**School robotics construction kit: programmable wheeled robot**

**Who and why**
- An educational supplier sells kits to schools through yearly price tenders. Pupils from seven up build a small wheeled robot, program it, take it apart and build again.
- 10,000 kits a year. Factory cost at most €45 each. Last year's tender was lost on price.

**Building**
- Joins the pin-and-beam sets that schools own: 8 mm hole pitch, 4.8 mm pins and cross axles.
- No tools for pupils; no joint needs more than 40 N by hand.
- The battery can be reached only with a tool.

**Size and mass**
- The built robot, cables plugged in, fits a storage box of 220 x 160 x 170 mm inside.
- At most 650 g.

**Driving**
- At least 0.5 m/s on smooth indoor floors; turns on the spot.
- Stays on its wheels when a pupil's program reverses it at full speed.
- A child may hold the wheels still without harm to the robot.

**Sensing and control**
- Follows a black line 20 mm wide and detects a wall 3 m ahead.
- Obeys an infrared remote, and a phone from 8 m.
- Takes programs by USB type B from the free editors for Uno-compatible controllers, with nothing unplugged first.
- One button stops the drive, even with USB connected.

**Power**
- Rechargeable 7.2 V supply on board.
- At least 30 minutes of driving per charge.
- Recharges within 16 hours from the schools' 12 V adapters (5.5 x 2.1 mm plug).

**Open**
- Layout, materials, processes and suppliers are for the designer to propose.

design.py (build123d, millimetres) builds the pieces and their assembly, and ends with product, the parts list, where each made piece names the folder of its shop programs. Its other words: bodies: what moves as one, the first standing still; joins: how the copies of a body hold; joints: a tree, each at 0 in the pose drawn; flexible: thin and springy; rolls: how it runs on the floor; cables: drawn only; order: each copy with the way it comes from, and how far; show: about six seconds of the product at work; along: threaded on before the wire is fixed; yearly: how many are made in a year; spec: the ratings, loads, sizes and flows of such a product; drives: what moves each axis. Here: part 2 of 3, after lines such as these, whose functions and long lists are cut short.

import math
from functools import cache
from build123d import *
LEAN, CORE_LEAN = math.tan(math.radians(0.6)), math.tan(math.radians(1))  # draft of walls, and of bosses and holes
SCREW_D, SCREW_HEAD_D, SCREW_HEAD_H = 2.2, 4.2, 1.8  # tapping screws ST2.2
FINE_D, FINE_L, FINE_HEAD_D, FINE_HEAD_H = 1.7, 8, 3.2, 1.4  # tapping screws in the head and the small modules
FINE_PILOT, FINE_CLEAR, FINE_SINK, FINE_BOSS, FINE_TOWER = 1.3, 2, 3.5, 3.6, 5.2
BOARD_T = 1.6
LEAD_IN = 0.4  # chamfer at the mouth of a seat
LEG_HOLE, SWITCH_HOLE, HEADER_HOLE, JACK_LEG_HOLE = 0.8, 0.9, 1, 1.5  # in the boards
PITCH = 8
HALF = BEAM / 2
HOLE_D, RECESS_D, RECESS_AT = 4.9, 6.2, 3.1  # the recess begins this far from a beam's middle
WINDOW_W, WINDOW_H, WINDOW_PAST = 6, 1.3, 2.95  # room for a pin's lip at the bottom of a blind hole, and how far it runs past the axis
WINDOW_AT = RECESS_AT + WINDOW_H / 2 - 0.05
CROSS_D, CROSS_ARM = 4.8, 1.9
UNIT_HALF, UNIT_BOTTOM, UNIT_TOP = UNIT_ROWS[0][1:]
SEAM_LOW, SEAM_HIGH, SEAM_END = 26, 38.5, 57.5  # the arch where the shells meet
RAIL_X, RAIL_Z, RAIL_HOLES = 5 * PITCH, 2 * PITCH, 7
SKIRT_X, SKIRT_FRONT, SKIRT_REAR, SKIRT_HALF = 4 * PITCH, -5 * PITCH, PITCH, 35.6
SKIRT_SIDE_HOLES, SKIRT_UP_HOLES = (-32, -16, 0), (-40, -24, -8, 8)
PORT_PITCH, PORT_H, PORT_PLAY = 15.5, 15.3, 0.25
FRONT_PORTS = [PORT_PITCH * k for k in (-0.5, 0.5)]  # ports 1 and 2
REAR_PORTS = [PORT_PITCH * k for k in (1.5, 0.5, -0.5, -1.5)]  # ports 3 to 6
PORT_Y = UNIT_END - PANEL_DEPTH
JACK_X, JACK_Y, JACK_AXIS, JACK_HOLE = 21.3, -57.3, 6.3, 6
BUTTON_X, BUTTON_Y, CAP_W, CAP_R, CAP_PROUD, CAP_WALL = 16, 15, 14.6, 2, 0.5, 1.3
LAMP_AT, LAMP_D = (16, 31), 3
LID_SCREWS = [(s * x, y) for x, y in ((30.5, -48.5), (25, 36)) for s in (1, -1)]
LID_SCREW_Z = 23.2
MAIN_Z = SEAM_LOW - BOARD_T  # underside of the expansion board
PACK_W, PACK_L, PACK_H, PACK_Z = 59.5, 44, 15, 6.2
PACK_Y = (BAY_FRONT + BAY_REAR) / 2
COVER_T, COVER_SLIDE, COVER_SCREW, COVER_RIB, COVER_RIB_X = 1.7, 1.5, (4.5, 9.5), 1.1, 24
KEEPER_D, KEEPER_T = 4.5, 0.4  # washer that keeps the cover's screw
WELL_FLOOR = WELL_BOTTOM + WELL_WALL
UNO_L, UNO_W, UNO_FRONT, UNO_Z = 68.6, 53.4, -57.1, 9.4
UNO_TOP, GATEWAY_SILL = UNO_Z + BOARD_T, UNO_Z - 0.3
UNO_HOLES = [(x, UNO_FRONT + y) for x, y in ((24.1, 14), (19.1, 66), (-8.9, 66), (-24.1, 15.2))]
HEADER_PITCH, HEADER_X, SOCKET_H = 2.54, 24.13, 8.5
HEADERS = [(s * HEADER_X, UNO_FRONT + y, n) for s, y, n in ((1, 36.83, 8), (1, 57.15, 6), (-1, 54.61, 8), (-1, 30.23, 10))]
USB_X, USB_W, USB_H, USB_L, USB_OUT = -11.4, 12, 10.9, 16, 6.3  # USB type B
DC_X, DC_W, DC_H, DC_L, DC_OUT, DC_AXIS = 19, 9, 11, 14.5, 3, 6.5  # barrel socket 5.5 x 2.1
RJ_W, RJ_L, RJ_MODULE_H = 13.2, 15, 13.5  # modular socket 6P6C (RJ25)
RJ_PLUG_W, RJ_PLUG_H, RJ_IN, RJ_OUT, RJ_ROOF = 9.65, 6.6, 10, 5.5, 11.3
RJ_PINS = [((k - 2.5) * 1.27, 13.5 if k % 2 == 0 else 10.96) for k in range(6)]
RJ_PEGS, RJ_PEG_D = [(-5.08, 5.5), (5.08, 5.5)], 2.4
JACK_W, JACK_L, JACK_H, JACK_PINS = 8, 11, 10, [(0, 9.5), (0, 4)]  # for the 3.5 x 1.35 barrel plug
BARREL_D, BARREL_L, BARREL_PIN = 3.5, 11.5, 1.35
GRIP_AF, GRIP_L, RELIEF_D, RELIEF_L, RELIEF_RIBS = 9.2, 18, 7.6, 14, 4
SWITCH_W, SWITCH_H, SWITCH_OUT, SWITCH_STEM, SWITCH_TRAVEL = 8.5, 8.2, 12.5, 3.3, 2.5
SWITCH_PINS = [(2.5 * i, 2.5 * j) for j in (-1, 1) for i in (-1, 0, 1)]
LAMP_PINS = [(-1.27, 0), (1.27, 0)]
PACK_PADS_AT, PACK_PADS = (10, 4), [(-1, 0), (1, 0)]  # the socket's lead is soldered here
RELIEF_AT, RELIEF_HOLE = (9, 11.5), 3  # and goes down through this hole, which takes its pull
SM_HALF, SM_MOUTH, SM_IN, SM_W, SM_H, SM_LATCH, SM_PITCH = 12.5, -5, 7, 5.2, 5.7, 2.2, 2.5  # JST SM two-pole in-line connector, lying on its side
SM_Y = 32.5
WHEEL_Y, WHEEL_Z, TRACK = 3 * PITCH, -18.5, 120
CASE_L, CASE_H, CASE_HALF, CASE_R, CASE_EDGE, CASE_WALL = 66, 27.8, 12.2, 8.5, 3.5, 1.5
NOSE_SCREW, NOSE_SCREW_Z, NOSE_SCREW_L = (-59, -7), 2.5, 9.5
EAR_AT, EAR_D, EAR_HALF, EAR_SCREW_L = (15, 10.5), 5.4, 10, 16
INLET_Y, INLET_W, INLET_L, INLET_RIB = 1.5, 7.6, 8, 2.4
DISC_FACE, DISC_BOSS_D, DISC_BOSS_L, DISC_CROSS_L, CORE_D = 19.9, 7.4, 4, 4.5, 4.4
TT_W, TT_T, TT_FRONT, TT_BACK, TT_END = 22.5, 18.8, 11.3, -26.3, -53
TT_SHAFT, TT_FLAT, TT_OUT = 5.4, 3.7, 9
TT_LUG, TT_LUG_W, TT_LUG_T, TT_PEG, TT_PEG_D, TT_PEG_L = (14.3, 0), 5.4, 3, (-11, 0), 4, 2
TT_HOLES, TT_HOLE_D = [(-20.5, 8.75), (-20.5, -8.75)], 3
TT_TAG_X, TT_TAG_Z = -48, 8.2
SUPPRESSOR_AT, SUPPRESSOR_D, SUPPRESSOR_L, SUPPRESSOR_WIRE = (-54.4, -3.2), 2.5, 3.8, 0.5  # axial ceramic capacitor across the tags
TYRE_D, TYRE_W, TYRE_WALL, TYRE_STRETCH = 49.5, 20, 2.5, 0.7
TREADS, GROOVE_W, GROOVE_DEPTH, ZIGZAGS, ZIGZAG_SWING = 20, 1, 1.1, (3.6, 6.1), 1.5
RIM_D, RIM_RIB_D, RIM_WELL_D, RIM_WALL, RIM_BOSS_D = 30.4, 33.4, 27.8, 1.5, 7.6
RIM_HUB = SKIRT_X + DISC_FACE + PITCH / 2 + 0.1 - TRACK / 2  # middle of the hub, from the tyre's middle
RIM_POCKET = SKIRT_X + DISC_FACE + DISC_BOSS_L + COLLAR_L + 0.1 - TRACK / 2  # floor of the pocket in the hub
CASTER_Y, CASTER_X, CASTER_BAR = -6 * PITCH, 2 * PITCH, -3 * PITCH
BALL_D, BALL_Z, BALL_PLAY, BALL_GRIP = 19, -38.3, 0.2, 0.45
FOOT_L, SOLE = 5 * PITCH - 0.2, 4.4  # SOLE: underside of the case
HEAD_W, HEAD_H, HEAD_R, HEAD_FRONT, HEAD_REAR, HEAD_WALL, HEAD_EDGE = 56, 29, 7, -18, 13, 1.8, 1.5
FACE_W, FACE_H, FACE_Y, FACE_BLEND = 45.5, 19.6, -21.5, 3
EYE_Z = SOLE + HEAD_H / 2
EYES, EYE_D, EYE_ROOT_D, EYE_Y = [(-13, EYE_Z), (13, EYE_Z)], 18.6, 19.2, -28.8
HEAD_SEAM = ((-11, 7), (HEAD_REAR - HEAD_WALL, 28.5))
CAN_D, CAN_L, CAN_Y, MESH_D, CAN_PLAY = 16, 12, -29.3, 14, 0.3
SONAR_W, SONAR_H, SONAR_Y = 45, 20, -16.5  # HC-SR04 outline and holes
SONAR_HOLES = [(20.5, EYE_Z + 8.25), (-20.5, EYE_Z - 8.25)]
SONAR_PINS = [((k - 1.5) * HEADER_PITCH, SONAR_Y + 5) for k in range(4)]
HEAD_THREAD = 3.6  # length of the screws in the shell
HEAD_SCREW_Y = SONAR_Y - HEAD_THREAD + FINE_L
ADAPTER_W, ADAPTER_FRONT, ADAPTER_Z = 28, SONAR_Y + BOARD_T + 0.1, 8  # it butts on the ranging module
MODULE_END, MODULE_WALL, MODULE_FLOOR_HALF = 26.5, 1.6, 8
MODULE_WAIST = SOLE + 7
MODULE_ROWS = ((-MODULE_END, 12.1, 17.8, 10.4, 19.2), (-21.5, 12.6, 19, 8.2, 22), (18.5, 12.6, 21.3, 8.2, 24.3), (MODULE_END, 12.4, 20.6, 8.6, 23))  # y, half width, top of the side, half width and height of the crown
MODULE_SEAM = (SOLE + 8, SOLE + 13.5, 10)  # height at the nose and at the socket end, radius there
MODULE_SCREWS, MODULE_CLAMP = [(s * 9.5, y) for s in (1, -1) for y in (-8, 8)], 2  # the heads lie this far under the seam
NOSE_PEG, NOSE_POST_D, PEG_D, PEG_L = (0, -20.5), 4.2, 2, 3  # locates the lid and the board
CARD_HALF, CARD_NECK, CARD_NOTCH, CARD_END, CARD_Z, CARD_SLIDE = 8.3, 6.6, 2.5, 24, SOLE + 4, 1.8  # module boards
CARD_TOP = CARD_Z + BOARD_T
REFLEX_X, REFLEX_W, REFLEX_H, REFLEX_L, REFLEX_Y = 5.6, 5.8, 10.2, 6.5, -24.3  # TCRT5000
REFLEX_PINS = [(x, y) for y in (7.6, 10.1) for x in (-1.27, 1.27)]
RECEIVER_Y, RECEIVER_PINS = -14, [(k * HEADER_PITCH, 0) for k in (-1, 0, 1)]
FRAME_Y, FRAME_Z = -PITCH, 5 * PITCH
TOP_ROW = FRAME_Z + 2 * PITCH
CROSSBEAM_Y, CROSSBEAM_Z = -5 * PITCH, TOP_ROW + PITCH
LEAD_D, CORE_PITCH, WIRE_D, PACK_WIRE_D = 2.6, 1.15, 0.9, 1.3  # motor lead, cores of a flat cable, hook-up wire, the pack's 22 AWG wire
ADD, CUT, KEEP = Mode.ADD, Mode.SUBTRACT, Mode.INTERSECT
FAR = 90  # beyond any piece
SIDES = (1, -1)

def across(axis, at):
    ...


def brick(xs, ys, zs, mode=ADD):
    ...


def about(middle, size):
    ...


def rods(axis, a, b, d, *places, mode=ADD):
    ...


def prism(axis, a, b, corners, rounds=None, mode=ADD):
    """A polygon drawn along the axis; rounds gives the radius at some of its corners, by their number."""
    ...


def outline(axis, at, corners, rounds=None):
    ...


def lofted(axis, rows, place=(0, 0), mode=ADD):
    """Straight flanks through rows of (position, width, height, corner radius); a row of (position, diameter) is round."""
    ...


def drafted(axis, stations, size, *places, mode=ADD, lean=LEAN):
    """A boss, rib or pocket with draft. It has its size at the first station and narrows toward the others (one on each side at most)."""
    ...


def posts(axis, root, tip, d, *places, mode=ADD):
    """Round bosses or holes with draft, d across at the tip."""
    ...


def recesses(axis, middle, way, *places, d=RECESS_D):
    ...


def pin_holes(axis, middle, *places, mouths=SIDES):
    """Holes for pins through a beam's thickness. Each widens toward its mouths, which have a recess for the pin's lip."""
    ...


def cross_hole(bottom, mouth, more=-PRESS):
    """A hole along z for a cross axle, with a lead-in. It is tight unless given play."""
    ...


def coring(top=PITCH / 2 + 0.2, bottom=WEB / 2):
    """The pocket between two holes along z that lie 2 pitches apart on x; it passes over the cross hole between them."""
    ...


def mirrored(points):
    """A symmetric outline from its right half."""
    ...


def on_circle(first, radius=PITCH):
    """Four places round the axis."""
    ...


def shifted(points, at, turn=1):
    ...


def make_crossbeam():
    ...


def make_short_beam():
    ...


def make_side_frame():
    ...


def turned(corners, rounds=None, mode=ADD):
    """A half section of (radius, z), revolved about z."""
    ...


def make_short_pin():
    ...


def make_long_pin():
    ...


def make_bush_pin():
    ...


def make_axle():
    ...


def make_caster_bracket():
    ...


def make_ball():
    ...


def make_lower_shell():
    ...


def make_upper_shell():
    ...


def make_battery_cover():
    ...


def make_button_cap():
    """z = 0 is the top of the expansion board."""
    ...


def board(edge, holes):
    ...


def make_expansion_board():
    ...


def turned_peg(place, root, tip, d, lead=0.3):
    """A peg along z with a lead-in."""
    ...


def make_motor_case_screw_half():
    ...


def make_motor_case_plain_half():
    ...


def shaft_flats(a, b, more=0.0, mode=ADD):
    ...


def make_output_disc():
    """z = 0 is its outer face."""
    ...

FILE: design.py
def make_rim():
    end, seat, rib, well = TYRE_W / 2, RIM_D / 2, RIM_RIB_D / 2, RIM_WELL_D / 2
    bead, face = end - TYRE_WALL, RIM_HUB + HALF
    back, bore = RIM_HUB - HALF, DISC_BOSS_D + 0.3
    outside = [(well, bead - 1.5), (rib, bead - 1.3), (rib, bead - 0.2), (seat, bead), (seat, end - 0.3), (seat - 0.3, end), (seat - RIM_WALL, end), (seat - RIM_WALL - 0.1, bead + 0.6)]
    with BuildPart() as rim:
        turned([(0, back), (seat - RIM_WALL - 0.3, back), *((r, -z) for r, z in reversed(outside)), *outside,
                (well - RIM_WALL + 0.1, bead - 0.3), (well - RIM_WALL, face), (RIM_BOSS_D / 2 + 0.1, face), (RIM_BOSS_D / 2, face + PITCH / 2), (0, face + PITCH / 2)])
        pin_holes("Z", RIM_HUB, *on_circle(0))
        rods("Z", -end, end, CORE_D, *on_circle(45), mode=CUT)
        cross_hole(end, RIM_POCKET, HOLE_D - CROSS_D)  # as loose as a pin's hole, so that only the pins hold the wheel
        lofted("Z", [(back, bore + 2 * LEAD_IN), (back + LEAD_IN, bore), (RIM_POCKET, bore - 0.2)], mode=CUT)  # over the disc's boss and the axle's collar
    return rim.part


def make_tyre():
    crown, side, bead = TYRE_D / 2, TYRE_W / 2, (RIM_D - TYRE_STRETCH) / 2
    step, gap = math.pi * TYRE_D / TREADS / 2 + 0.05, GROOVE_W / 2
    with BuildPart() as grooves:  # one pitch of the tread: zigzags round a hexagon, and the shoulders' cross cuts
        with BuildSketch(across("X", crown - GROOVE_DEPTH)):
            for s in SIDES:
                for at in ZIGZAGS:
                    line = [(-step, at - ZIGZAG_SWING), (0, at), (step, at - ZIGZAG_SWING)]
                    corners = [(v, s * (u - gap)) for v, u in line] + [(v, s * (u + gap)) for v, u in reversed(line)]
                    Polygon(*corners[::s], align=None)
                with Locations((0, s * (ZIGZAGS[1] + side) / 2)):
                    Rectangle(GROOVE_W, side - ZIGZAGS[1])
            with Locations((step - 0.6, 0)):
                Rectangle(GROOVE_W, 2 * (ZIGZAGS[0] - ZIGZAG_SWING + 0.3))
        extrude(amount=2 * GROOVE_DEPTH)
    with BuildPart() as tyre:
        with BuildSketch(Plane.XZ) as section:
            with BuildLine():
                ThreePointArc((crown - 0.5, -side + 1.2), (crown, 0), (crown - 0.5, side - 1.2))
                for s in SIDES:
                    ThreePointArc((crown - 0.5, s * (side - 1.2)), (crown - 0.8, s * (side - 0.7)), (crown - 1.4, s * (side - 0.45)))
                    ThreePointArc((crown - 1.4, s * (side - 0.45)), (bead + 4, s * side), (bead, s * (side - 0.3)))
                FilletPolyline((bead, side - TYRE_WALL), (crown - TYRE_WALL, side - TYRE_WALL), (crown - TYRE_WALL, TYRE_WALL - side), (bead, TYRE_WALL - side), radius=1.5)  # hollow
                for s in SIDES:
                    Line((bead, s * (side - TYRE_WALL)), (bead, s * (side - 0.3)))
            make_face()
        revolve(section.sketch, Axis.Z)
        with PolarLocations(0, TREADS, start_angle=4):
            add(grooves.part, mode=CUT)
    return tyre.part


# ---- Head: two shells that part along y

@cache
def head_skin():
    with BuildPart() as skin:
        drafted("Y", (0, HEAD_FRONT, HEAD_REAR), (HEAD_W, HEAD_H, HEAD_R), (0, EYE_Z))
        ends = skin.edges().group_by(Axis.Y)
        fillet(ends[0] + ends[-1], HEAD_EDGE)
        lofted("Y", [(FACE_Y, FACE_W, FACE_H, 4.5), (HEAD_FRONT, HEAD_W - 4, HEAD_H - 4, HEAD_R - 2)], (0, EYE_Z))
        fillet(skin.edges().group_by(Axis.Y)[0], FACE_BLEND)
    return skin.part


def before_head_seam(mode=ADD):
    low, high = HEAD_SEAM
    return prism("X", -FAR, FAR, [(low[0], -FAR), low, high, (high[0], FAR), (-FAR, FAR), (-FAR, -FAR)], {2: 6}, mode)


def head_room(inset, wide_end, narrow_end, mode=ADD):
    more = 2 * LEAN * (abs(wide_end - narrow_end) - abs(narrow_end)) - 2 * inset
    drafted("Y", (wide_end, narrow_end), (HEAD_W + more, HEAD_H + more, HEAD_R + more / 2), (0, EYE_Z), mode=mode)


def make_head_shell():
    brow = HEAD_FRONT + HEAD_WALL
    with BuildPart() as shell:
        add(head_skin())
        before_head_seam(KEEP)
        for eye in EYES:
            lofted("Y", [(EYE_Y, EYE_D - 0.5), (EYE_Y + 0.3, EYE_D), (FACE_Y - 0.6, EYE_ROOT_D - 0.3), (FACE_Y + 1, EYE_ROOT_D + 1)], eye)
        head_room(HEAD_WALL, HEAD_REAR, brow, CUT)
        lofted("Y", [(FACE_Y + HEAD_WALL, FACE_W - 1, FACE_H - 1, 4), (brow, HEAD_W - 4.6, HEAD_H - 4.6, HEAD_R - 2)], (0, EYE_Z), CUT)
        # Screw bosses, and two ribs that take the push of the plug from the boards
        posts("Y", FACE_Y + HEAD_WALL - 0.1, SONAR_Y, FINE_BOSS, *SONAR_HOLES)
        rods("Y", SONAR_Y - HEAD_THREAD - 0.5, SONAR_Y, FINE_PILOT, *SONAR_HOLES, mode=CUT)
        for s in SIDES:
            prism("X", *about(s * 7, 1.6), [(SONAR_Y, SOLE + 1.5), (SONAR_Y, ADAPTER_Z + 2.5), (FACE_Y + 1.5, ADAPTER_Z + 2.6), (FACE_Y + 1.5, ADAPTER_Z + 1.5)])
        posts("Y", brow, EYE_Y, CAN_D + 2 * CAN_PLAY, *EYES, mode=CUT)
    return shell.part


def foot_holes():
    """In a foot that runs along x: two pin holes and a cross hole along y, and two upright ones, with the coring round them."""
    with Locations(Rot(180, 0, 0)):
        add(foot_coring(), mode=CUT)
    pin_holes("Y", 0, (-2 * PITCH, 0), (2 * PITCH, 0))
    for s in SIDES:
        for size in ((CROSS_D + 0.2, CROSS_ARM + 0.2, 0.4), (CROSS_ARM + 0.2, CROSS_D + 0.2, 0.4)):
            drafted("Y", (s * HALF, 0), size, mode=CUT, lean=CORE_LEAN)
        recesses("Y", 0, s, d=RECESS_D - 0.4)
    pin_holes("Z", 0, (-PITCH, 0), (PITCH, 0), mouths=[-1])


@cache
def foot_coring():
    with BuildPart() as pocket:
        with Locations(*[(k * 2 * PITCH, 0) for k in (-1, 0, 1)]):
            add(coring())
        brick(about(0, 4 * PITCH), (-FAR, FAR), (-FAR, FAR), KEEP)
    return pocket.part


def head_foot_windows(mode=CUT):
    """Room for a pin's lip over the foot's upright holes, open to the rear"""
    drafted("Y", (HALF + 0.1, -WINDOW_PAST), (WINDOW_W, WINDOW_H, 0), *[(s * PITCH, WINDOW_AT) for s in SIDES], mode=mode)


def make_head_base():
    back, board_rear, ledge = HEAD_REAR - HEAD_WALL, SONAR_Y + BOARD_T, HEAD_SEAM[0][0] + 0.6
    lower = SONAR_HOLES[1]
    with BuildPart() as foot:
        drafted("Y", (0, -HALF, HALF), (FOOT_L, 4 * HALF, HALF), (0, HALF))
        foot_holes()
        head_foot_windows()
    with BuildPart() as base:
        add(head_skin())
        before_head_seam(CUT)
        add(foot.part)
        head_room(HEAD_WALL, HEAD_FRONT, back - 0.2, CUT)
        # Screw towers, board ledges and the socket's window
        posts("Y", back + 0.5, board_rear, FINE_TOWER + 0.3, *SONAR_HOLES)
        drafted("Y", (back + 0.5, ledge), (FINE_TOWER + 1.8, FINE_TOWER, 1), (lower[0], lower[1] - FINE_TOWER / 2 + 0.2))
        posts("Y", HEAD_REAR, HEAD_SCREW_Y, FINE_SINK, *SONAR_HOLES, mode=CUT)
        rods("Y", board_rear, HEAD_SCREW_Y, FINE_CLEAR, *SONAR_HOLES, mode=CUT)
        drafted("Y", (back + 0.5, ledge), (1.6, 3, 0), *[(s * (ADAPTER_W / 2 - 1), ADAPTER_Z - 1.5) for s in SIDES])
        brick(about(0, RJ_W + 0.3), (back - 1, FAR), about(ADAPTER_Z + BOARD_T + RJ_MODULE_H / 2, RJ_MODULE_H + 0.3), CUT)
    return base.part


def adapter_outline():
    return mirrored([(ADAPTER_W / 2, ADAPTER_FRONT), (ADAPTER_W / 2, HEAD_REAR - HEAD_WALL - 0.5)]), {}


def socket_legs(face):
    """Holes for a module's socket, whose mouth looks toward +y."""
    return [(LEG_HOLE, shifted(RJ_PINS, (0, face), -1)), (RJ_PEG_D + 0.2, shifted(RJ_PEGS, (0, face), -1))]


HEAD_PORT_Y, MODULE_PORT_Y = HEAD_REAR - 0.3, MODULE_END - 0.3


def make_head_board():
    return board(adapter_outline(), [*socket_legs(HEAD_PORT_Y), (HEADER_HOLE, SONAR_PINS)])


# ---- Small modules: the nose looks toward -y, the socket toward +y

@cache
def module_body(inset=0.0, opens=0):
    """A module's skin. With an inset it is the room of the base (opens 1) or of the lid (-1)."""
    sections = []
    for y, half, shoulder, crown, top in MODULE_ROWS:
        def wall(z):
            return half - inset + LEAN * (opens * (z - MODULE_WAIST) if opens else MODULE_WAIST - z), z
        floor = [(MODULE_FLOOR_HALF - 0.55 * inset, SOLE + inset), wall(MODULE_WAIST + 0.3 * inset)]
        roof = [wall(SOLE + shoulder - 0.6 * inset), (crown - 0.25 * inset, SOLE + top - inset)]
        right = {0: floor + roof, 1: floor + [wall(FAR / 2)], -1: [wall(0)] + roof}[opens]
        rounds = {} if opens else {0: 2.5, 2: 1.2, 3: 1.2, 4: 1.2, 5: 1.2, 7: 2.5}
        sections.append(outline("Y", y, mirrored(right), rounds).sketch)
    nose, rear = (MODULE_END - (0.3 + inset if opens == way else 0) for way in (-1, 1))
    heights = (-1, FAR) if opens else (-1, MODULE_WAIST, FAR)
    def lean(z):
        return LEAN * (opens * (z - MODULE_WAIST) if opens else -abs(z - MODULE_WAIST))
    with BuildPart() as body:
        loft(sections, ruled=True)
        prism("X", -FAR, FAR, [(rear + lean(z) + (opens < 0), z) for z in heights] + [(-nose - lean(z) - (opens > 0), z) for z in reversed(heights)], mode=KEEP)
    return body.part


def over_module_seam(mode=ADD, bottom=-PITCH):
    """The lid's share: the nose plate, and all above a line that rises to the socket's wall."""
    low, high, radius = MODULE_SEAM
    end = MODULE_END - MODULE_WALL
    return prism("X", -FAR, FAR, [(-FAR, bottom), (-end - 2 * LEAN * (low - bottom), bottom), (-end, low), (end - 0.2, high), (end + 0.6, FAR / 2), (-FAR, FAR / 2)], {2: 1.5, 3: radius}, mode)


def seam_height(y):
    low, high, _ = MODULE_SEAM
    end = MODULE_END - MODULE_WALL
    return low + (high - low) * (y + end) / (2 * end - 0.2)


def cut_screw_wells(mode=CUT):
    """The wells for the lid's screws, which show as slots in the bevel."""
    for x, y in MODULE_SCREWS:
        posts("Z", SOLE, seam_height(y) - MODULE_CLAMP, FINE_SINK, (x, y), mode=mode)


def cut_module_port(mode=CUT):
    brick(about(0, RJ_W + 0.3), (CARD_END + 0.2, FAR), about(CARD_TOP + RJ_MODULE_H / 2, RJ_MODULE_H + 0.3), mode)


def cut_line_windows(mode=CUT):
    """The line sensor looks out through these"""
    for s in SIDES:
        brick(about(s * REFLEX_X, REFLEX_W), (-FAR, REFLEX_Y), (CARD_TOP + 0.5, CARD_TOP + REFLEX_H), mode)


def make_module_base():
    floor = SOLE + MODULE_WALL
    with BuildPart() as foot:
        prism("Y", -HALF, HALF, mirrored([(FOOT_L / 2 - 0.1, -HALF), (FOOT_L / 2, SOLE + 0.5)]), {0: HALF, 3: HALF})
        prism("X", -FAR, FAR, mirrored([(HALF - 0.1, -HALF), (HALF, SOLE + 0.5)]), mode=KEEP)
        foot_holes()
    with BuildPart() as base:
        add(module_body())
        add(module_body(MODULE_WALL, 1), mode=CUT)
        # Towers for the lid's screws, and seats for the board
        with BuildPart(mode=Mode.PRIVATE) as towers:
            posts("Z", SOLE, MODULE_SEAM[1], FINE_TOWER - 0.1, *MODULE_SCREWS)
            add(module_body(MODULE_WALL / 2, 1), mode=KEEP)
        add(towers.part)
        posts("Z", floor - 0.5, CARD_Z, NOSE_POST_D + 0.6, NOSE_PEG)
        for y in (0, CARD_END - 1):
            brick(about(0, 2 * CARD_HALF + 1), about(y, 1.2), (floor - 0.2, CARD_Z))
        over_module_seam(CUT)
        add(foot.part, rotation=(0, 0, 90))
        posts("Z", floor, RECESS_AT, RECESS_D, (0, -PITCH), (0, PITCH), mode=CUT)
        posts("Z", CARD_Z, SOLE + 1.2, PEG_D + 0.2, NOSE_PEG, mode=CUT)
        rods("Z", MODULE_WAIST, MODULE_SEAM[1], FINE_CLEAR, *MODULE_SCREWS, mode=CUT)
        cut_screw_wells()
        cut_module_port()
    return base.part


def module_lid(windows):
    (y0, *_, top0), (y1, *_, top1) = MODULE_ROWS[1:3]
    def ceiling(y):
        return SOLE + top0 + (top1 - top0) * (y - y0) / (y1 - y0) - MODULE_WALL
    with BuildPart() as pillars:
        for x, y in MODULE_SCREWS:
            posts("Z", ceiling(y) + 0.5, MODULE_WAIST, FINE_BOSS, (x, y))
            drafted("Z", (ceiling(y), MODULE_WAIST), (2.4, FINE_BOSS - 0.2, 0), (x + math.copysign(1.3, x), y))
        add(module_body(MODULE_WALL / 2, -1), mode=KEEP)
    with BuildPart() as lid:
        add(module_body())
        add(module_body(MODULE_WALL, -1), mode=CUT)
        add(pillars.part)
        over_module_seam(KEEP)
        posts("Z", ceiling(NOSE_PEG[1]) + 0.5, CARD_TOP, NOSE_POST_D - 0.2, NOSE_PEG)
        for x, y in MODULE_SCREWS:
            posts("Z", seam_height(y) - 0.5, seam_height(y) + FINE_L - MODULE_CLAMP + 0.8, FINE_PILOT - 0.1, (x, y), mode=CUT)
        turned_peg(NOSE_PEG, CARD_TOP, SOLE + MODULE_WALL, PEG_D)
        if windows:
            cut_line_windows()
    return lid.part


def make_module_lid():
    return module_lid(False)


def make_line_lid():
    return module_lid(True)


def card_outline():
    """A module's board, notched for the screw towers."""
    right = [(CARD_HALF, -CARD_END)]
    for _, y in MODULE_SCREWS[:2]:
        front, rear = y - CARD_NOTCH, y + CARD_NOTCH + CARD_SLIDE
        right += [(CARD_HALF, front - 0.5), (CARD_NECK, front + 0.5), (CARD_NECK, rear - 0.5), (CARD_HALF, rear + 0.5)]
    return mirrored(right + [(CARD_HALF, CARD_END)]), dict.fromkeys((2, 3, 6, 7, 12, 13, 16, 17), 1)


def card(*legs):
    return board(card_outline(), [(PEG_D + 0.2, [NOSE_PEG]), *socket_legs(MODULE_PORT_Y), *legs])


def make_line_board():
    return card((LEG_HOLE, [p for s in SIDES for p in shifted(REFLEX_PINS, (s * REFLEX_X, REFLEX_Y))]))


def make_infrared_board():
    return card((LEG_HOLE, shifted(RECEIVER_PINS, (0, RECEIVER_Y))))


def make_bluetooth_board():
    return card()


# ---- Bought parts. Those on a board stand on z = 0; a socket's mouth is at y = 0 and looks toward -y

def legs(places, d=0.5, length=2.6):
    rods("Z", -length, 0, d, *places)


def make_screw(length, d=SCREW_D, head_d=SCREW_HEAD_D, head_h=SCREW_HEAD_H):
    with BuildPart() as screw:
        turned([(0, -length), (0.2, -length), (d / 2, 0.8 * d - length), (d / 2, 0), (head_d / 2, 0), (head_d / 2, head_h), (0, head_h)], {5: 0.4 * head_h})
        for w, l in ((d, 0.5), (0.5, d)):
            brick(about(0, w), about(0, l), (head_h / 2, head_h), CUT)
    return screw.part


def make_modular_socket(height):
    floor = height - RJ_ROOF
    with BuildPart() as socket:
        brick(about(0, RJ_W), (0, RJ_L), (0, height))
        for w, front, h in ((RJ_PLUG_W + 0.2, 0, RJ_PLUG_H + 0.2), (6.3, 0, 8.2), (4.1, 0, 10), (6.3, 1.5, 10)):
            brick(about(0, w), (front, RJ_IN), (floor, floor + h), CUT)
        for k in range(6):
            brick(about((k - 2.5) * 1.02, 0.5), (0, RJ_IN), (floor - 1.2, floor), CUT)  # comb for the contacts
        legs(RJ_PINS)
        legs(RJ_PEGS, RJ_PEG_D)
    return socket.part


def make_modular_plug():
    """z = 0 is the floor of the socket's mouth."""
    latch = [(RJ_IN - 0.3, RJ_PLUG_H - 0.2), (RJ_IN - 0.3, RJ_PLUG_H + 0.7), (1.55, 8.9), (1.55, 8.2), (RJ_IN - 1.5, RJ_PLUG_H + 0.3), (RJ_IN - 1.5, RJ_PLUG_H - 0.2)]
    with BuildPart() as plug:
        brick(about(0, RJ_PLUG_W), (-RJ_OUT, RJ_IN - 0.05), (0, RJ_PLUG_H))
        prism("X", -3, 3, latch)
        prism("X", -1.6, 1.6, [(1.6, 8.2), (1.6, 8.9), (-RJ_OUT - 2, 10.7), (-RJ_OUT - 2, 10)])
        brick(about(0, 6 * CORE_PITCH + 0.4), (-RJ_OUT, 2), about(RJ_PLUG_H / 2, 2), CUT)
    return plug.part


def plug_bore(front, height):
    """The mouth and centre pin of a socket for the motor leads."""
    rods("Y", front, front + 9, BARREL_D - 0.02, (0, height), mode=CUT)
    rods("Y", front + 1.5, front + 9, BARREL_PIN - 0.05, (0, height))


def make_motor_socket():
    with BuildPart() as socket:
        brick(about(0, JACK_W), (0, JACK_L), (0, JACK_H))
        plug_bore(0, JACK_AXIS)
        legs(JACK_PINS, 1.2)
    return socket.part


def make_motor_inlet():
    """Its axis is y."""
    back = CASE_WALL + 0.1 + INLET_L
    with BuildPart() as inlet:
        rods("Y", 0, CASE_WALL + 0.1, JACK_HOLE)
        brick(about(0, INLET_W), (CASE_WALL + 0.1, back), about(0, INLET_W))
        plug_bore(0, 0)
        for s in SIDES:
            brick(about(s * 2, 0.4), (back, back + 1.5), about(-2, 1.4))  # solder tags
    return inlet.part


def make_motor_plug():
    """The grip's face is at z = 0, and the lead leaves toward +z."""
    step, end = (RELIEF_L - 3) / RELIEF_RIBS, GRIP_L + RELIEF_L
    relief = []
    for k in range(RELIEF_RIBS):
        r, z = RELIEF_D / 2 - 0.3 * k, GRIP_L + k * step
        relief += [(r, z), (r - 0.1, z + 0.7 * step), (r - 0.7, z + 0.7 * step), (r - 0.7, z + step)]
    with BuildPart() as plug:
        with BuildSketch():
            RegularPolygon(GRIP_AF / 2, 6, major_radius=False, rotation=90)
        extrude(amount=GRIP_L)
        turned([(0, 0), (GRIP_AF / 2, 0), (GRIP_AF, 2.5), (GRIP_AF, GRIP_L - 2.5), (GRIP_AF / 2 - 0.1, GRIP_L), (0, GRIP_L)], mode=KEEP)
        turned([(0, GRIP_L), *relief, (2.9, end - 3), (2.8, end - 0.6), (2.2, end), (0, end)])
        rods("Z", 0, 3 - BARREL_L, BARREL_D)
        rods("Z", 0, 3 - BARREL_L, BARREL_PIN, mode=CUT)
    return plug.part


def make_switch_body():
    with BuildPart() as body:
        brick(about(0, SWITCH_W), about(0, SWITCH_W), (0, SWITCH_H))
        chamfer(body.faces().sort_by(Axis.Z)[-1].edges(), 0.3)
        brick(about(0, SWITCH_STEM + 0.2), about(0, SWITCH_STEM + 0.2), (SWITCH_H - 1.5, SWITCH_H), CUT)
        brick(about(0, SWITCH_STEM + 1.2), about(0, SWITCH_STEM + 1.2), (SWITCH_H - 1.8 - SWITCH_TRAVEL, SWITCH_H - 0.7), CUT)
        legs(SWITCH_PINS, 0.6, 3.5)
    return body.part


def make_switch_stem():
    with BuildPart() as stem:
        brick(about(0, SWITCH_STEM + 1), about(0, SWITCH_STEM + 1), (SWITCH_H - 1.75, SWITCH_H - 0.75))
        brick(about(0, SWITCH_STEM), about(0, SWITCH_STEM), (SWITCH_H - 1, SWITCH_OUT))
        chamfer(stem.faces().sort_by(Axis.Z)[-1].edges(), 0.3)
    return stem.part


def make_lamp():
    top = UNIT_TOP + 0.3 - SEAM_LOW
    with BuildPart() as lamp:
        turned([(0, 0), (2, 0), (2, top - 4.5), (LAMP_D / 2, top - 4.5), (LAMP_D / 2, top), (0, top)], {4: 1.4})
        legs(LAMP_PINS)
    return lamp.part


def header_pins(count):
    return [(0, (k - (count - 1) / 2) * HEADER_PITCH) for k in range(count)]


def make_header(count):
    """It hangs under the board, whose underside is z = 0."""
    drop = MAIN_Z - UNO_TOP - SOCKET_H
    with BuildPart() as header:
        brick(about(0, 2.5), about(0, count * HEADER_PITCH - 0.1), (-drop, 0))
        rods("Z", -drop - 5.8, 3, 0.7, *header_pins(count))
    return header.part


def connector_nose(more, mode):
    """The plug's nose, keyed by a cut corner."""
    w, h = (SM_W + more) / 2 - 0.7, (SM_H + more) / 2 - 0.7
    prism("X", SM_MOUTH, SM_MOUTH + SM_IN + more, [(-w, -h), (w, -h), (w, h), (1 - w, h), (-w, h - 1)], mode=mode)


def make_pack_socket():
    """It lies along x like its plug, with the latch toward +y."""
    side = SM_W / 2
    with BuildPart() as socket:
        brick((SM_MOUTH, SM_HALF), about(0, SM_W), about(0, SM_H))
        connector_nose(0.1, CUT)
        prism("Z", -1, 1, [(SM_MOUTH + 0.5, side), (SM_MOUTH + 3, side), (SM_MOUTH + 3, side + 1), (SM_MOUTH + 2.5, side + 1)])  # catch
    return socket.part


def make_pack_plug():
    side, hook = SM_W / 2, SM_MOUTH + 3.05
    back, arm = side + SM_LATCH, side + SM_LATCH - 0.8
    with BuildPart() as plug:
        brick((-SM_HALF, SM_MOUTH), about(0, SM_W), about(0, SM_H))
        connector_nose(0, ADD)
        prism("Z", -1.8, 1.8, [(-SM_HALF, back), (-SM_HALF, arm), (3 - SM_HALF, arm), (3 - SM_HALF, side), (4 - SM_HALF, side), (4 - SM_HALF, arm),
                               (hook, arm), (hook, side + 0.4), (hook + 0.5, side + 0.4), (hook + 1.5, arm), (hook + 1.5, back)])  # latch
    return plug.part


def make_keeper():
    with BuildPart() as washer:
        rods("Z", 0, KEEPER_T, KEEPER_D)
        rods("Z", 0, KEEPER_T, SCREW_D, mode=CUT)
    return washer.part


def make_pack():
    with BuildPart() as pack:
        with BuildSketch(across("X", -PACK_W / 2)):
            SlotOverall(PACK_L, PACK_H)
        extrude(amount=PACK_W)
        fillet(pack.edges().group_by(Axis.X)[0] + pack.edges().group_by(Axis.X)[-1], 0.8)
    return pack.part


def make_processor_board():
    """In chassis coordinates, like its sockets."""
    with BuildPart() as uno:
        brick(about(0, UNO_W), (UNO_FRONT, UNO_FRONT + UNO_L), (UNO_Z, UNO_TOP))
        fillet(uno.edges().filter_by(Axis.Z), 1)
        rods("Z", UNO_Z, UNO_TOP, 3.2, *UNO_HOLES, mode=CUT)
    return uno.part


def make_processor_parts():
    mouth = UNO_FRONT - DC_OUT
    with BuildPart() as parts:
        brick(about(DC_X, DC_W), (mouth, mouth + DC_L), (UNO_TOP, UNO_TOP + DC_H))
        rods("Y", mouth, mouth + 9.5, 6.4, (DC_X, UNO_TOP + DC_AXIS), mode=CUT)
        rods("Y", mouth + 1, mouth + 9.5, 2, (DC_X, UNO_TOP + DC_AXIS))
        for x, y, count in HEADERS:
            brick(about(x, 2.5), about(y, count * HEADER_PITCH), (UNO_TOP, UNO_TOP + SOCKET_H))
            rods("Z", UNO_TOP + 2, UNO_TOP + SOCKET_H, 0.7, *shifted(header_pins(count), (x, y)), mode=CUT)
        brick((5.5, 15), (UNO_FRONT + 28, UNO_FRONT + 63), (UNO_TOP, UNO_TOP + 4.5))  # ATmega328P
        brick((-11, -6), (UNO_FRONT + 17, UNO_FRONT + 22), (UNO_TOP, UNO_TOP + 1))  # USB bridge
        rods("Z", UNO_TOP, UNO_TOP + 5.5, 6.3, (10, UNO_FRONT + 17), (17.5, UNO_FRONT + 21))
    return parts.part


def make_usb_socket():
    mouth, middle = UNO_FRONT - USB_OUT, UNO_TOP + USB_H / 2
    with BuildPart() as usb:
        brick(about(USB_X, USB_W), (mouth, mouth + USB_L), (UNO_TOP, UNO_TOP + USB_H))
        prism("Y", mouth, mouth + 9, shifted(mirrored([(4.2, -3.9), (4.2, 2.3), (2.6, 3.9)]), (USB_X, middle)), mode=CUT)
        brick(about(USB_X, 5.6), (mouth + 0.8, mouth + 9), about(middle, 3.2))
    return usb.part


def make_gearbox():
    with BuildPart() as box:
        brick((TT_BACK, TT_FRONT), about(0, TT_W), about(0, TT_T))
        fillet(box.edges().filter_by(Axis.Z).group_by(Axis.X)[-1], 5)
        fillet(box.edges().filter_by(Axis.Z).group_by(Axis.X)[0], 1.5)
        chamfer(box.faces().sort_by(Axis.Z)[-1].edges() + box.faces().sort_by(Axis.Z)[0].edges(), 0.5)
        rods("Z", 0, TT_T / 2 + 0.4, 9)  # ring round the shaft
        rods("Z", 0, -TT_T / 2 - TT_PEG_L, TT_PEG_D, TT_PEG)
        brick((0, TT_LUG[0]), about(0, TT_LUG_W), about(0, TT_LUG_T))
        rods("Z", *about(0, TT_LUG_T), TT_LUG_W, TT_LUG)
        brick(about(-16, 2), about(0, TT_W + 1.6), about(0, 3))  # hooks for the strap
        rods("Z", -TT_T, TT_T, TT_HOLE_D, *TT_HOLES, TT_LUG, mode=CUT)
        rods("Z", -TT_T, TT_T, TT_SHAFT + 0.2, mode=CUT)
    return box.part


def make_motor_can():
    with BuildPart() as motor:
        rods("X", TT_BACK, TT_END + 3, 20.2)
        brick((-FAR, 0), (-FAR, FAR), about(0, 15.1), KEEP)
        rods("X", TT_END + 3, TT_END + 1, 10)  # rear bearing
        for s in SIDES:
            brick(about(TT_TAG_X, 0.4), about(0, 2.2), about(s * TT_TAG_Z, 2))  # solder tags
    return motor.part


def make_suppressor():
    """It lies behind the motor, with its leads bent forward to the tags."""
    tag = (TT_TAG_X - 0.2, -0.8)
    with BuildPart() as capacitor:
        with BuildLine() as leads:
            FilletPolyline((*tag, -TT_TAG_Z), (*SUPPRESSOR_AT, -TT_TAG_Z), (*SUPPRESSOR_AT, TT_TAG_Z), (*tag, TT_TAG_Z), radius=1.5)
        with BuildSketch(Plane(leads.line @ 0, z_dir=leads.line % 0)):
            Circle(SUPPRESSOR_WIRE / 2)
        sweep()
        brick((tag[0], 0), (-FAR, FAR), (-FAR, FAR), CUT)
        rods("Z", *about(0, SUPPRESSOR_L), SUPPRESSOR_D, SUPPRESSOR_AT)
    return capacitor.part


def make_motor_strap():
    with BuildPart() as strap:
        brick((TT_END, -14), about(0, TT_W + 1.8), about(0, 5.4))
        brick((TT_END + 1, 0), about(0, TT_W + 0.2), (-FAR, FAR), CUT)
        brick(about(-16, 2.4), (-FAR, FAR), about(0, 3.4), CUT)
    return strap.part


def make_output_shaft():
    with BuildPart() as shaft:
        shaft_flats(*about(0, TT_T + 2 * TT_OUT))
        rods("Z", *about(0, TT_T - 1), TT_SHAFT)
        for s in SIDES:
            rods("Z", s * (TT_T / 2 + 2), s * (TT_T / 2 + TT_OUT), 1.8, mode=CUT)
    return shaft.part


def make_sonar_board():
    """In the head's coordinates, unlike its cans."""
    rear, row = SONAR_Y + BOARD_T, EYE_Z - SONAR_H / 2 + 2
    with BuildPart() as sonar:
        brick(about(0, SONAR_W), (SONAR_Y, rear), about(EYE_Z, SONAR_H))
        rods("Y", SONAR_Y, rear, FINE_CLEAR, *SONAR_HOLES, mode=CUT)
        rods("Y", CAN_Y + CAN_L, SONAR_Y, CAN_D - 3, *EYES)  # the cans' bases
        for x in (-11, 0, 11):
            brick(about(x, 4), (rear, rear + 1.5), about(EYE_Z + 2, 9))  # driver, controller, amplifier
        brick(about(0, 4 * HEADER_PITCH), (rear, rear + 2.5), about(row, 2.5))
        for x, y in SONAR_PINS:
            brick(about(x, 0.6), (rear, y + 0.3), about(row, 0.6))
            brick(about(x, 0.6), about(y, 0.6), (ADAPTER_Z - 1, row))
    return sonar.part


def make_sonar_can():
    with BuildPart() as can:
        turned([(0, 0), (CAN_D / 2, 0), (CAN_D / 2, CAN_L), (MESH_D / 2, CAN_L), (MESH_D / 2, CAN_L - 1), (0, CAN_L - 1)], {2: 0.4})
    return can.part


def make_sonar_mesh():
    with BuildPart() as mesh:
        rods("Z", CAN_L - 1, CAN_L - 0.3, MESH_D)
    return mesh.part


def make_reflex_coupler():
    with BuildPart() as coupler:
        brick(about(0, REFLEX_W), (1, REFLEX_L), (0, REFLEX_H))
        rods("Y", 0, 1, 3, (0, 2.9), (0, REFLEX_H - 2.3))
        for x, y in REFLEX_PINS:
            height = 2.9 if y < 9 else REFLEX_H - 2.3
            brick(about(x, 0.45), (REFLEX_L, y + 0.225), about(height, 0.45))
            brick(about(x, 0.45), about(y, 0.45), (-2.6, height))
    return coupler.part


def make_receiver():
    with BuildPart() as receiver:
        brick(about(0, 6), (-1.5, 1.5), (0, 7))
        with Locations((0, -1.4, 4.3)):
            Sphere(2.2)
        legs(RECEIVER_PINS)
    return receiver.part


# ---- Places, in chassis coordinates

def standing(at, up, x_dir=None):
    return Plane(at, x_dir or ((0, 1, 0) if up[0] else (1, 0, 0)), up).location


RIGHT, LEFT, FRONT, REAR, DOWN, UP = (-1, 0, 0), (1, 0, 0), (0, -1, 0), (0, 1, 0), (0, 0, -1), (0, 0, 1)
OUT = {1: LEFT, -1: RIGHT}
ABOUT_FACE = Rot(0, 0, 180)

# The ball stands lower than the tyres, so the nose is raised a little.
BALL_AHEAD, BALL_BELOW = WHEEL_Y - CASTER_Y, WHEEL_Z - BALL_Z

NOSE_UP = math.degrees(math.atan2(BALL_BELOW, BALL_AHEAD) - math.asin((TYRE_D - BALL_D) / 2 / math.hypot(BALL_AHEAD, BALL_BELOW)))
STANCE = Pos(0, WHEEL_Y, TYRE_D / 2) * Rot(-NOSE_UP, 0, 0) * Pos(0, -WHEEL_Y, -WHEEL_Z)

MOTORS = [standing((s * SKIRT_X, WHEEL_Y, WHEEL_Z), LEFT) for s in SIDES]
DISCS = [motor * standing((0, 0, s * DISC_FACE), (0, 0, s)) for motor in MOTORS for s in SIDES]
WHEELS = [standing((s * TRACK / 2, WHEEL_Y, WHEEL_Z), OUT[s]) for s in SIDES]
AXLES = [standing((s * (SKIRT_X + DISC_FACE + DISC_BOSS_L - DISC_CROSS_L), WHEEL_Y, WHEEL_Z), OUT[s]) for s in SIDES]
FRAMES = [standing((s * RAIL_X, FRAME_Y, FRAME_Z), LEFT) for s in SIDES]
SHORT_BEAMS = [standing((0, y, z), REAR) for y, z in ((SKIRT_FRONT, -PITCH), (CASTER_Y - PITCH, -PITCH), (CASTER_Y - PITCH, CASTER_BAR))]
HEAD = Pos(0, CROSSBEAM_Y - PITCH, CROSSBEAM_Z)
LINE, INFRARED, BLUETOOTH = MODULES = [standing((0, CASTER_Y - 2 * PITCH, -2 * PITCH), FRONT), Pos(RAIL_X, FRAME_Y, CROSSBEAM_Z), Pos(-RAIL_X - PITCH, FRAME_Y, TOP_ROW)]
CANS = [HEAD * standing((x, CAN_Y + CAN_L, z), FRONT) for x, z in EYES]
BUTTONS = [Pos(s * BUTTON_X, BUTTON_Y, SEAM_LOW) for s in SIDES]  # power, reset
CONNECTOR = Pos(0, SM_Y, WELL_FLOOR + SM_H / 2)
PORTS = [Pos(x, -PORT_Y, SEAM_LOW) for x in FRONT_PORTS] + [Pos(x, PORT_Y, SEAM_LOW) * ABOUT_FACE for x in REAR_PORTS]
MODULE_PORTS = [module * Pos(0, MODULE_PORT_Y, CARD_TOP) * ABOUT_FACE for module in MODULES] + [HEAD * Pos(0, HEAD_PORT_Y, ADAPTER_Z + BOARD_T) * ABOUT_FACE]
USED_PORTS = (4, 1, 3, 0)  # for the line sensor, infrared, Bluetooth and head: ports 5, 2, 4 and 1
FLAT_PLUGS = [PORTS[k] * Pos(0, 0, PORT_H - RJ_ROOF) for k in USED_PORTS] + [port * Pos(0, 0, RJ_MODULE_H - RJ_ROOF) for port in MODULE_PORTS]
INLETS = [Pos(s * SKIRT_X, WHEEL_Y - CASE_L, WHEEL_Z + INLET_Y) for s in SIDES]
MOTOR_PLUGS = [standing((s * JACK_X, -PORT_Y, SEAM_LOW + JACK_AXIS), FRONT) for s in SIDES] + [inlet * standing((0, 0, 0), FRONT) for inlet in INLETS]

SHORT_SCREWS = [Pos(x, y, UNO_TOP) for x, y in UNO_HOLES[:3]] + [standing((*COVER_SCREW, UNIT_BOTTOM - COVER_T), DOWN)]
MIDDLE_SCREWS = [standing((x, y, LID_SCREW_Z), DOWN) for x, y in LID_SCREWS] + [motor * Pos(*NOSE_SCREW, NOSE_SCREW_Z) for motor in MOTORS]
FINE_SCREWS = ([module * standing((x, y, seam_height(y) - MODULE_CLAMP), DOWN) for module in MODULES for x, y in MODULE_SCREWS]
               + [HEAD * standing((x, HEAD_SCREW_Y, z), REAR) for x, z in SONAR_HOLES])
LONG_SCREWS = [motor * Pos(*EAR_AT, EAR_HALF) for motor in MOTORS]

GAP = PITCH / 2  # from a beam's middle to the middle of a pin's collar
# Short pins: the collar's place, the side from which it is pushed in, the piece that takes it first, and the one that goes on after.
SHORT_PINS = [
    *[((s * PITCH, SKIRT_FRONT, -GAP), DOWN, "Lower shell-1", "Short beam-1") for s in SIDES],
    *[((s * CASTER_X, CASTER_Y - GAP, CASTER_BAR), FRONT, "Caster bracket-1", "Short beam-3") for s in SIDES],
    *[((0, CASTER_Y - PITCH - GAP, z), FRONT, f"Short beam-{n}", "Module base-1") for n, z in ((2, -PITCH), (3, CASTER_BAR))],
    *[((s * (SKIRT_X + DISC_FACE + 0.1), WHEEL_Y, WHEEL_Z + k * PITCH), OUT[s], f"Output disc-{disc}", f"Rim-{n}") for n, s, disc in ((1, 1, 1), (2, -1, 4)) for k in SIDES],
    *[((s * RAIL_X, FRAME_Y + k * PITCH, RAIL_Z + GAP), UP, "Lower shell-1", f"Side frame-{n}") for n, s in enumerate(SIDES, 1) for k in (-1, 4)],
    *[((s * RAIL_X, CROSSBEAM_Y, TOP_ROW + GAP), UP, f"Side frame-{n}", "Crossbeam-1") for n, s in enumerate(SIDES, 1)],
    *[((s * 2 * PITCH, CROSSBEAM_Y - GAP, CROSSBEAM_Z), FRONT, "Crossbeam-1", "Head base-1") for s in SIDES],
    *[((RAIL_X, FRAME_Y + s * PITCH, TOP_ROW + GAP), UP, "Side frame-1", "Module base-2") for s in SIDES],
    *[((-RAIL_X - GAP, FRAME_Y + s * 2 * PITCH, TOP_ROW), RIGHT, "Side frame-2", "Module base-3") for s in SIDES],
]
LONG_PINS = [standing((s * CASTER_X, SKIRT_FRONT - GAP, -PITCH), FRONT, UP) for s in SIDES]
BUSH_PINS = [standing((s * (SKIRT_X + PITCH + GAP), y, 0), OUT[s]) for s in SIDES for y in SKIRT_SIDE_HOLES[:2]]

if __name__ == "__main__":
    short_pin, long_pin, bush_pin, short_beam, side_frame = make_short_pin(), make_long_pin(), make_bush_pin(), make_short_beam(), make_side_frame()
    screw_half, plain_half, disc, axle, rim, tyre = make_motor_case_screw_half(), make_motor_case_plain_half(), make_output_disc(), make_axle(), make_rim(), make_tyre()
    gearbox, can, strap, shaft, inlet, suppressor = make_gearbox(), make_motor_can(), make_motor_strap(), make_output_shaft(), make_motor_inlet(), make_suppressor()
    module_base, lid, cap = make_module_base(), make_module_lid(), make_button_cap()
    port, module_port, flat_plug, motor_socket, motor_plug = make_modular_socket(PORT_H), make_modular_socket(RJ_MODULE_H), make_modular_plug(), make_motor_socket(), make_motor_plug()
    switch, stem, header_8, reflex = make_switch_body(), make_switch_stem(), make_header(8), make_reflex_coupler()
    sonar_can, sonar_mesh = make_sonar_can(), make_sonar_mesh()
    short_screw, middle_screw, long_screw = make_screw(6.5), make_screw(NOSE_SCREW_L), make_screw(EAR_SCREW_L)
    fine_screw = make_screw(FINE_L, FINE_D, FINE_HEAD_D, FINE_HEAD_H)
    headers = [STANCE * Pos(x, y, MAIN_Z) for x, y, _ in HEADERS]
    assembly = Compound(children=[
        STANCE * make_lower_shell(),  # Lower shell-1
        STANCE * make_upper_shell(),  # Upper shell-1
        STANCE * make_battery_cover(),  # Battery cover-1
        *[STANCE * at * cap for at in BUTTONS],  # Button cap
        STANCE * Pos(0, PACK_Y, PACK_Z + PACK_H / 2) * make_pack(),  # Battery pack-1
        STANCE * make_processor_board(),  # Processor board-1
        STANCE * make_processor_parts(),  # Processor parts-1
        STANCE * make_usb_socket(),  # USB socket-1
        STANCE * Pos(0, 0, MAIN_Z) * make_expansion_board(),  # Expansion board-1
        *[headers[k] * header_8 for k in (0, 2)],  # Header 8
        headers[1] * make_header(6),  # Header 6-1
        headers[3] * make_header(10),  # Header 10-1
        *[STANCE * at * port for at in PORTS],  # Port socket
        *[STANCE * Pos(s * JACK_X, JACK_Y, SEAM_LOW) * motor_socket for s in SIDES],  # Motor socket
        STANCE * BUTTONS[0] * switch,  # Power switch-1
        STANCE * BUTTONS[0] * stem,  # Power switch stem-1
        STANCE * BUTTONS[1] * switch,  # Reset switch-1
        STANCE * BUTTONS[1] * stem,  # Reset switch stem-1
        STANCE * Pos(*LAMP_AT, SEAM_LOW) * make_lamp(),  # Status lamp-1
        STANCE * CONNECTOR * make_pack_socket(),  # Pack socket-1
        STANCE * CONNECTOR * make_pack_plug(),  # Pack plug-1
        STANCE * Pos(*COVER_SCREW, UNIT_BOTTOM - KEEPER_T - 0.1) * make_keeper(),  # Retaining washer-1
        *[STANCE * at * screw_half for at in MOTORS],  # Motor case screw half
        *[STANCE * at * plain_half for at in MOTORS],  # Motor case plain half
        *[STANCE * at * gearbox for at in MOTORS],  # Gearbox
        *[STANCE * at * can for at in MOTORS],  # Motor
        *[STANCE * at * strap for at in MOTORS],  # Motor strap
        *[STANCE * at * shaft for at in MOTORS],  # Output shaft
        *[STANCE * at * suppressor for at in MOTORS],  # Suppression capacitor
        *[STANCE * at * inlet for at in INLETS],  # Motor inlet
        *[STANCE * at * disc for at in DISCS],  # Output disc
        *[STANCE * at * axle for at in AXLES],  # Axle
        *[STANCE * at * rim for at in WHEELS],  # Rim
        *[STANCE * at * tyre for at in WHEELS],  # Tyre
        *[STANCE * at * short_beam for at in SHORT_BEAMS],  # Short beam
        STANCE * Pos(0, CASTER_Y, 0) * make_caster_bracket(),  # Caster bracket-1
        STANCE * Pos(0, CASTER_Y, BALL_Z) * make_ball(),  # Ball-1
        *[STANCE * at * side_frame for at in FRAMES],  # Side frame
        STANCE * Pos(0, CROSSBEAM_Y, CROSSBEAM_Z) * make_crossbeam(),  # Crossbeam-1
        STANCE * HEAD * make_head_base(),  # Head base-1
        STANCE * HEAD * make_head_shell(),  # Head shell-1
        STANCE * HEAD * Pos(0, 0, ADAPTER_Z) * make_head_board(),  # Head board-1
        STANCE * HEAD * make_sonar_board(),  # Sonar board-1
        *[STANCE * at * sonar_can for at in CANS],  # Sonar can
        *[STANCE * at * sonar_mesh for at in CANS],  # Sonar mesh
        *[STANCE * at * module_base for at in MODULES],  # Module base
        STANCE * LINE * make_line_lid(),  # Line lid-1
        STANCE * INFRARED * lid,  # Infrared lid-1
        STANCE * BLUETOOTH * lid,  # Bluetooth lid-1
        STANCE * LINE * Pos(0, 0, CARD_Z) * make_line_board(),  # Line board-1
        STANCE * INFRARED * Pos(0, 0, CARD_Z) * make_infrared_board(),  # Infrared board-1
        STANCE * BLUETOOTH * Pos(0, 0, CARD_Z) * make_bluetooth_board(),  # Bluetooth board-1
        *[STANCE * LINE * Pos(s * REFLEX_X, REFLEX_Y, CARD_TOP) * reflex for s in SIDES],  # Reflex coupler
        STANCE * INFRARED * Pos(0, RECEIVER_Y, CARD_TOP) * make_receiver(),  # Infrared receiver-1
        *[STANCE * at * module_port for at in MODULE_PORTS],  # Module socket
        *[STANCE * at * flat_plug for at in FLAT_PLUGS],  # Modular plug
        *[STANCE * at * motor_plug for at in MOTOR_PLUGS],  # Motor plug
        *[STANCE * standing(at, way) * short_pin for at, way, *_ in SHORT_PINS],  # Short pin
        *[STANCE * at * long_pin for at in LONG_PINS],  # Long pin
        *[STANCE * at * bush_pin for at in BUSH_PINS],  # Bush pin
        *[STANCE * at * short_screw for at in SHORT_SCREWS],  # Short screw
        *[STANCE * at * middle_screw for at in MIDDLE_SCREWS],  # Middle screw
        *[STANCE * at * long_screw for at in LONG_SCREWS],  # Long screw
        *[STANCE * at * fine_screw for at in FINE_SCREWS],  # Fine screw
    ])


# ---- The product

def point(at, place=Location()):
    return [round(v, 3) for v in (STANCE * place * Pos(*at)).position]


def heading(way):
    return [round(v, 6) for v in Vector(*way).normalized().rotate(Axis.X, -NOSE_UP)]


def copies(name, *numbers):
    return [f"{name}-{n}" for n in numbers]


def put(names, way, travel=40):
    return {"put": [names] if isinstance(names, str) else names, "from": heading(way), "travel": travel}


def moved_in(name, *moves):
    """Several straight moves, from the piece's place outward."""
    return {"put": [name], "path": [[round(v * Vector(*move).length, 4) for v in heading(move)] for move in moves]}


def cable(route, first, last, d, finish="black rubber", aside=0.0, twists=()):
    """A cable along a route in chassis coordinates. aside sets a core of a flat cable beside the middle line, and twists turn it about that line at the last points."""
    route = [Vector(*p) for p in route]
    ways = [Vector(*first), *((b - a).normalized() + (c - b).normalized() for a, b, c in zip(route, route[1:], route[2:])), Vector(*last)]
    flat = [(Vector(*LEFT) - w.normalized() * w.normalized().X).normalized() * aside if aside else Vector() for w in ways]
    for k, angle in enumerate(twists, len(route) - len(twists)):
        flat[k] = flat[k].rotate(Axis((0, 0, 0), ways[k]), angle)
    return {"d": d, "finish": finish, "through": [["chassis", point(p + off), heading(w)] for p, w, off in zip(route, ways, flat)]}


def flat_cable(k, between, last):
    """Six cores side by side, from a port of the control unit to a module. From a front port it makes a half twist, so that each contact meets its like."""
    ends = [(FLAT_PLUGS[n] * Pos(0, 2 - RJ_OUT, RJ_PLUG_H / 2)).position for n in (k, k + len(USED_PORTS))]
    first = FRONT if USED_PORTS[k] < len(FRONT_PORTS) else REAR
    route = [ends[0], ends[0] + Vector(*first) * 2.5, *between, ends[1] - Vector(*last) * 3, ends[1]]
    return [cable(route, first, last, CORE_PITCH - 0.05, aside=(core - 2.5) * CORE_PITCH, twists=(45, 90, 135, 180, 180) if first == FRONT else ()) for core in range(6)]


def motor_lead(k, out, back):
    """From the control unit back along the side, round the rear stop bush, and forward into the motor."""
    loop = [(48, -13, 9), (48.3, -7, -1), (48.3, -14, -7.3), (48.3, -22.5, -3.5), (47.5, -28, 5.5), (44, -41, 9)]
    ends = [(MOTOR_PLUGS[n] * Pos(0, 0, GRIP_L + RELIEF_L)).position for n in (k, k + 2)]
    return cable([ends[0], *[(SIDES[k] * x, y, z) for x, y, z in out + loop + back], ends[1]], FRONT, REAR, LEAD_D)


def motor_wire(motor, side, finish):
    tag = CASE_WALL + INLET_L + 1.6 - CASE_L
    route = [(tag - 0.3, INLET_Y - 2, side * 2.3), (tag + 0.7, -0.5, side * 5.5), (tag + 3.2, -0.3, side * 8.2), (TT_TAG_X - 0.2, 0, side * 8.7)]
    return cable([(motor * Pos(*p)).position for p in route], OUT[side], REAR, WIRE_D, finish)


def well_loop(end, side):
    """A wire's slack in the cover's well, as far as the connector's socket (end 1) or plug (-1). It lets the connector be drawn out and parted by hand."""
    middle, z = SM_Y + SM_LATCH / 2, WELL_FLOOR + (SM_H + side * SM_PITCH) / 2
    loop = [(-4, -15.7), (-14, -15.5), (-18.5, -11.5), (-14, -7.3), (0, -7), (13, -8.5), (18, -9.5), (21.5, -5.5)]
    return [*[(end * x, middle + end * y, z) for x, y in loop], (end * 17.5, SM_Y, z), (end * SM_HALF, SM_Y, z)]


def board_wire(side, finish):
    """From its pad through the relief hole, and down between the processor board and the pack."""
    (pad_x, pad_y), (x, y) = shifted(PACK_PADS, PACK_PADS_AT)[side > 0], RELIEF_AT
    x += side * PACK_WIRE_D / 2
    way = [(pad_x, pad_y, SEAM_LOW), ((pad_x + x) / 2, (pad_y + y) / 2, SEAM_LOW + 4), (x, y, SEAM_LOW), (x, y, MAIN_Z - 1), (x, y, 15), (x, 12.4, 10.5), (x - 0.5, 14.8, 7.1), (x - 3.5, 17.4, 5)]
    return cable(way + well_loop(1, -side), UP, RIGHT, PACK_WIRE_D, finish)


def pack_wire(side, finish):
    return cable([(side * 1.5 - 13, 49, PACK_Z), *well_loop(-1, -side)], (1, 0, -1), LEFT, PACK_WIRE_D, finish)


def moulded(folder, material, finish):
    return {"folder": folder, "material": material, "finish": finish}


def bought(name, material, finish, grams):
    return {"bought": name, "material": material, "finish": finish, "grams": grams}


def pins_in(piece, way=None):
    """The short pins that are first pushed into this piece."""
    return [f"Short pin-{n}" for n, (_, side, first, _) in enumerate(SHORT_PINS, 1) if first == piece and way in (None, side)]


def motor_steps(n):
    unit = [f"{name}-{n}" for name in ("Gearbox", "Motor", "Motor strap", "Output shaft")]
    with_discs = [{"put": unit}, put(f"Suppression capacitor-{n}", FRONT, 15), put(f"Output disc-{2 * n - 1}", LEFT), put(f"Output disc-{2 * n}", RIGHT)]
    return {"group": f"motor {n}", "steps": [
        {"put": [f"Motor case plain half-{n}"]}, {"group": f"gearmotor {n}", "steps": with_discs}, put(f"@gearmotor {n}", LEFT), put(f"Motor inlet-{n}", LEFT),
        put(f"Motor case screw half-{n}", LEFT), put([f"Middle screw-{4 + n}", f"Long screw-{n}"], LEFT)]}


def module_steps(n, name, parts, up, nose):
    board_steps = [{"put": [f"{name} board-1"]}, put([f"Module socket-{n}", *parts], up)]
    return {"group": name, "steps": [
        {"put": [f"Module base-{n}"]}, {"group": f"{name} board", "steps": board_steps},
        moved_in(f"@{name} board", Vector(*nose) * CARD_SLIDE, Vector(*up) * 30), put(f"{name} lid-1", up), put(copies("Fine screw", *range(4 * n - 3, 4 * n + 1)), -Vector(*up))]}


RED, WHITE, BLACK = "#ee3b2b plastic", "#ece7de plastic", "#1b1b1d plastic"
GEARMOTOR = "TT gear motor 1:48, 3-5 V, 240 rpm, stall 0.08 N m at 1 A, shaft on both sides"
PROCESSOR = "Arduino Uno R3 compatible processor board, ATmega328P, 5 V"
SONAR = "ultrasonic ranging module HC-SR04, 5 V 15 mA, 4 m"
LATCHING, MOMENTARY = "PCB latching push switch 8.5 x 8.5, self-locking", "PCB latching push switch 8.5 x 8.5, momentary version"
WHEEL_RPM, STALL_TORQUE, STALL_AMPS = 220, 0.08, 1  # the torque is that of the class, and a quarter of it is taken as the running torque
MOTOR_VOLTS, TRIP_VOLTS, SENSE_MILLIOHMS = 5, 0.2, 360  # the driver chops a motor's current when its sense resistor reaches the trip voltage
LIMIT_AMPS = 1000 * TRIP_VOLTS / SENSE_MILLIOHMS
PEAK_TORQUE = round(STALL_TORQUE * LIMIT_AMPS / STALL_AMPS, 3)
ON_MAIN_BOARD = [*copies("Port socket", *range(1, 7)), *copies("Motor socket", 1, 2), "Status lamp-1"]
UNDER_MAIN_BOARD = [*copies("Header 8", 1, 2), "Header 6-1", "Header 10-1"]
SOCKETS_IN_USE = [f"Port socket-{k + 1}" for k in USED_PORTS] + copies("Module socket", 1, 2, 3, 4)
MODULE_NAMES = ("Line", "Infrared", "Bluetooth")

product = {
    "name": "School robotics kit, built as the mobile robot",
    "yearly": 10000,
    "pieces": {
        "Lower shell": moulded("lower_shell", "ABS", RED),
        "Upper shell": moulded("upper_shell", "ABS", WHITE),
        "Battery cover": moulded("battery_cover", "ABS", RED),
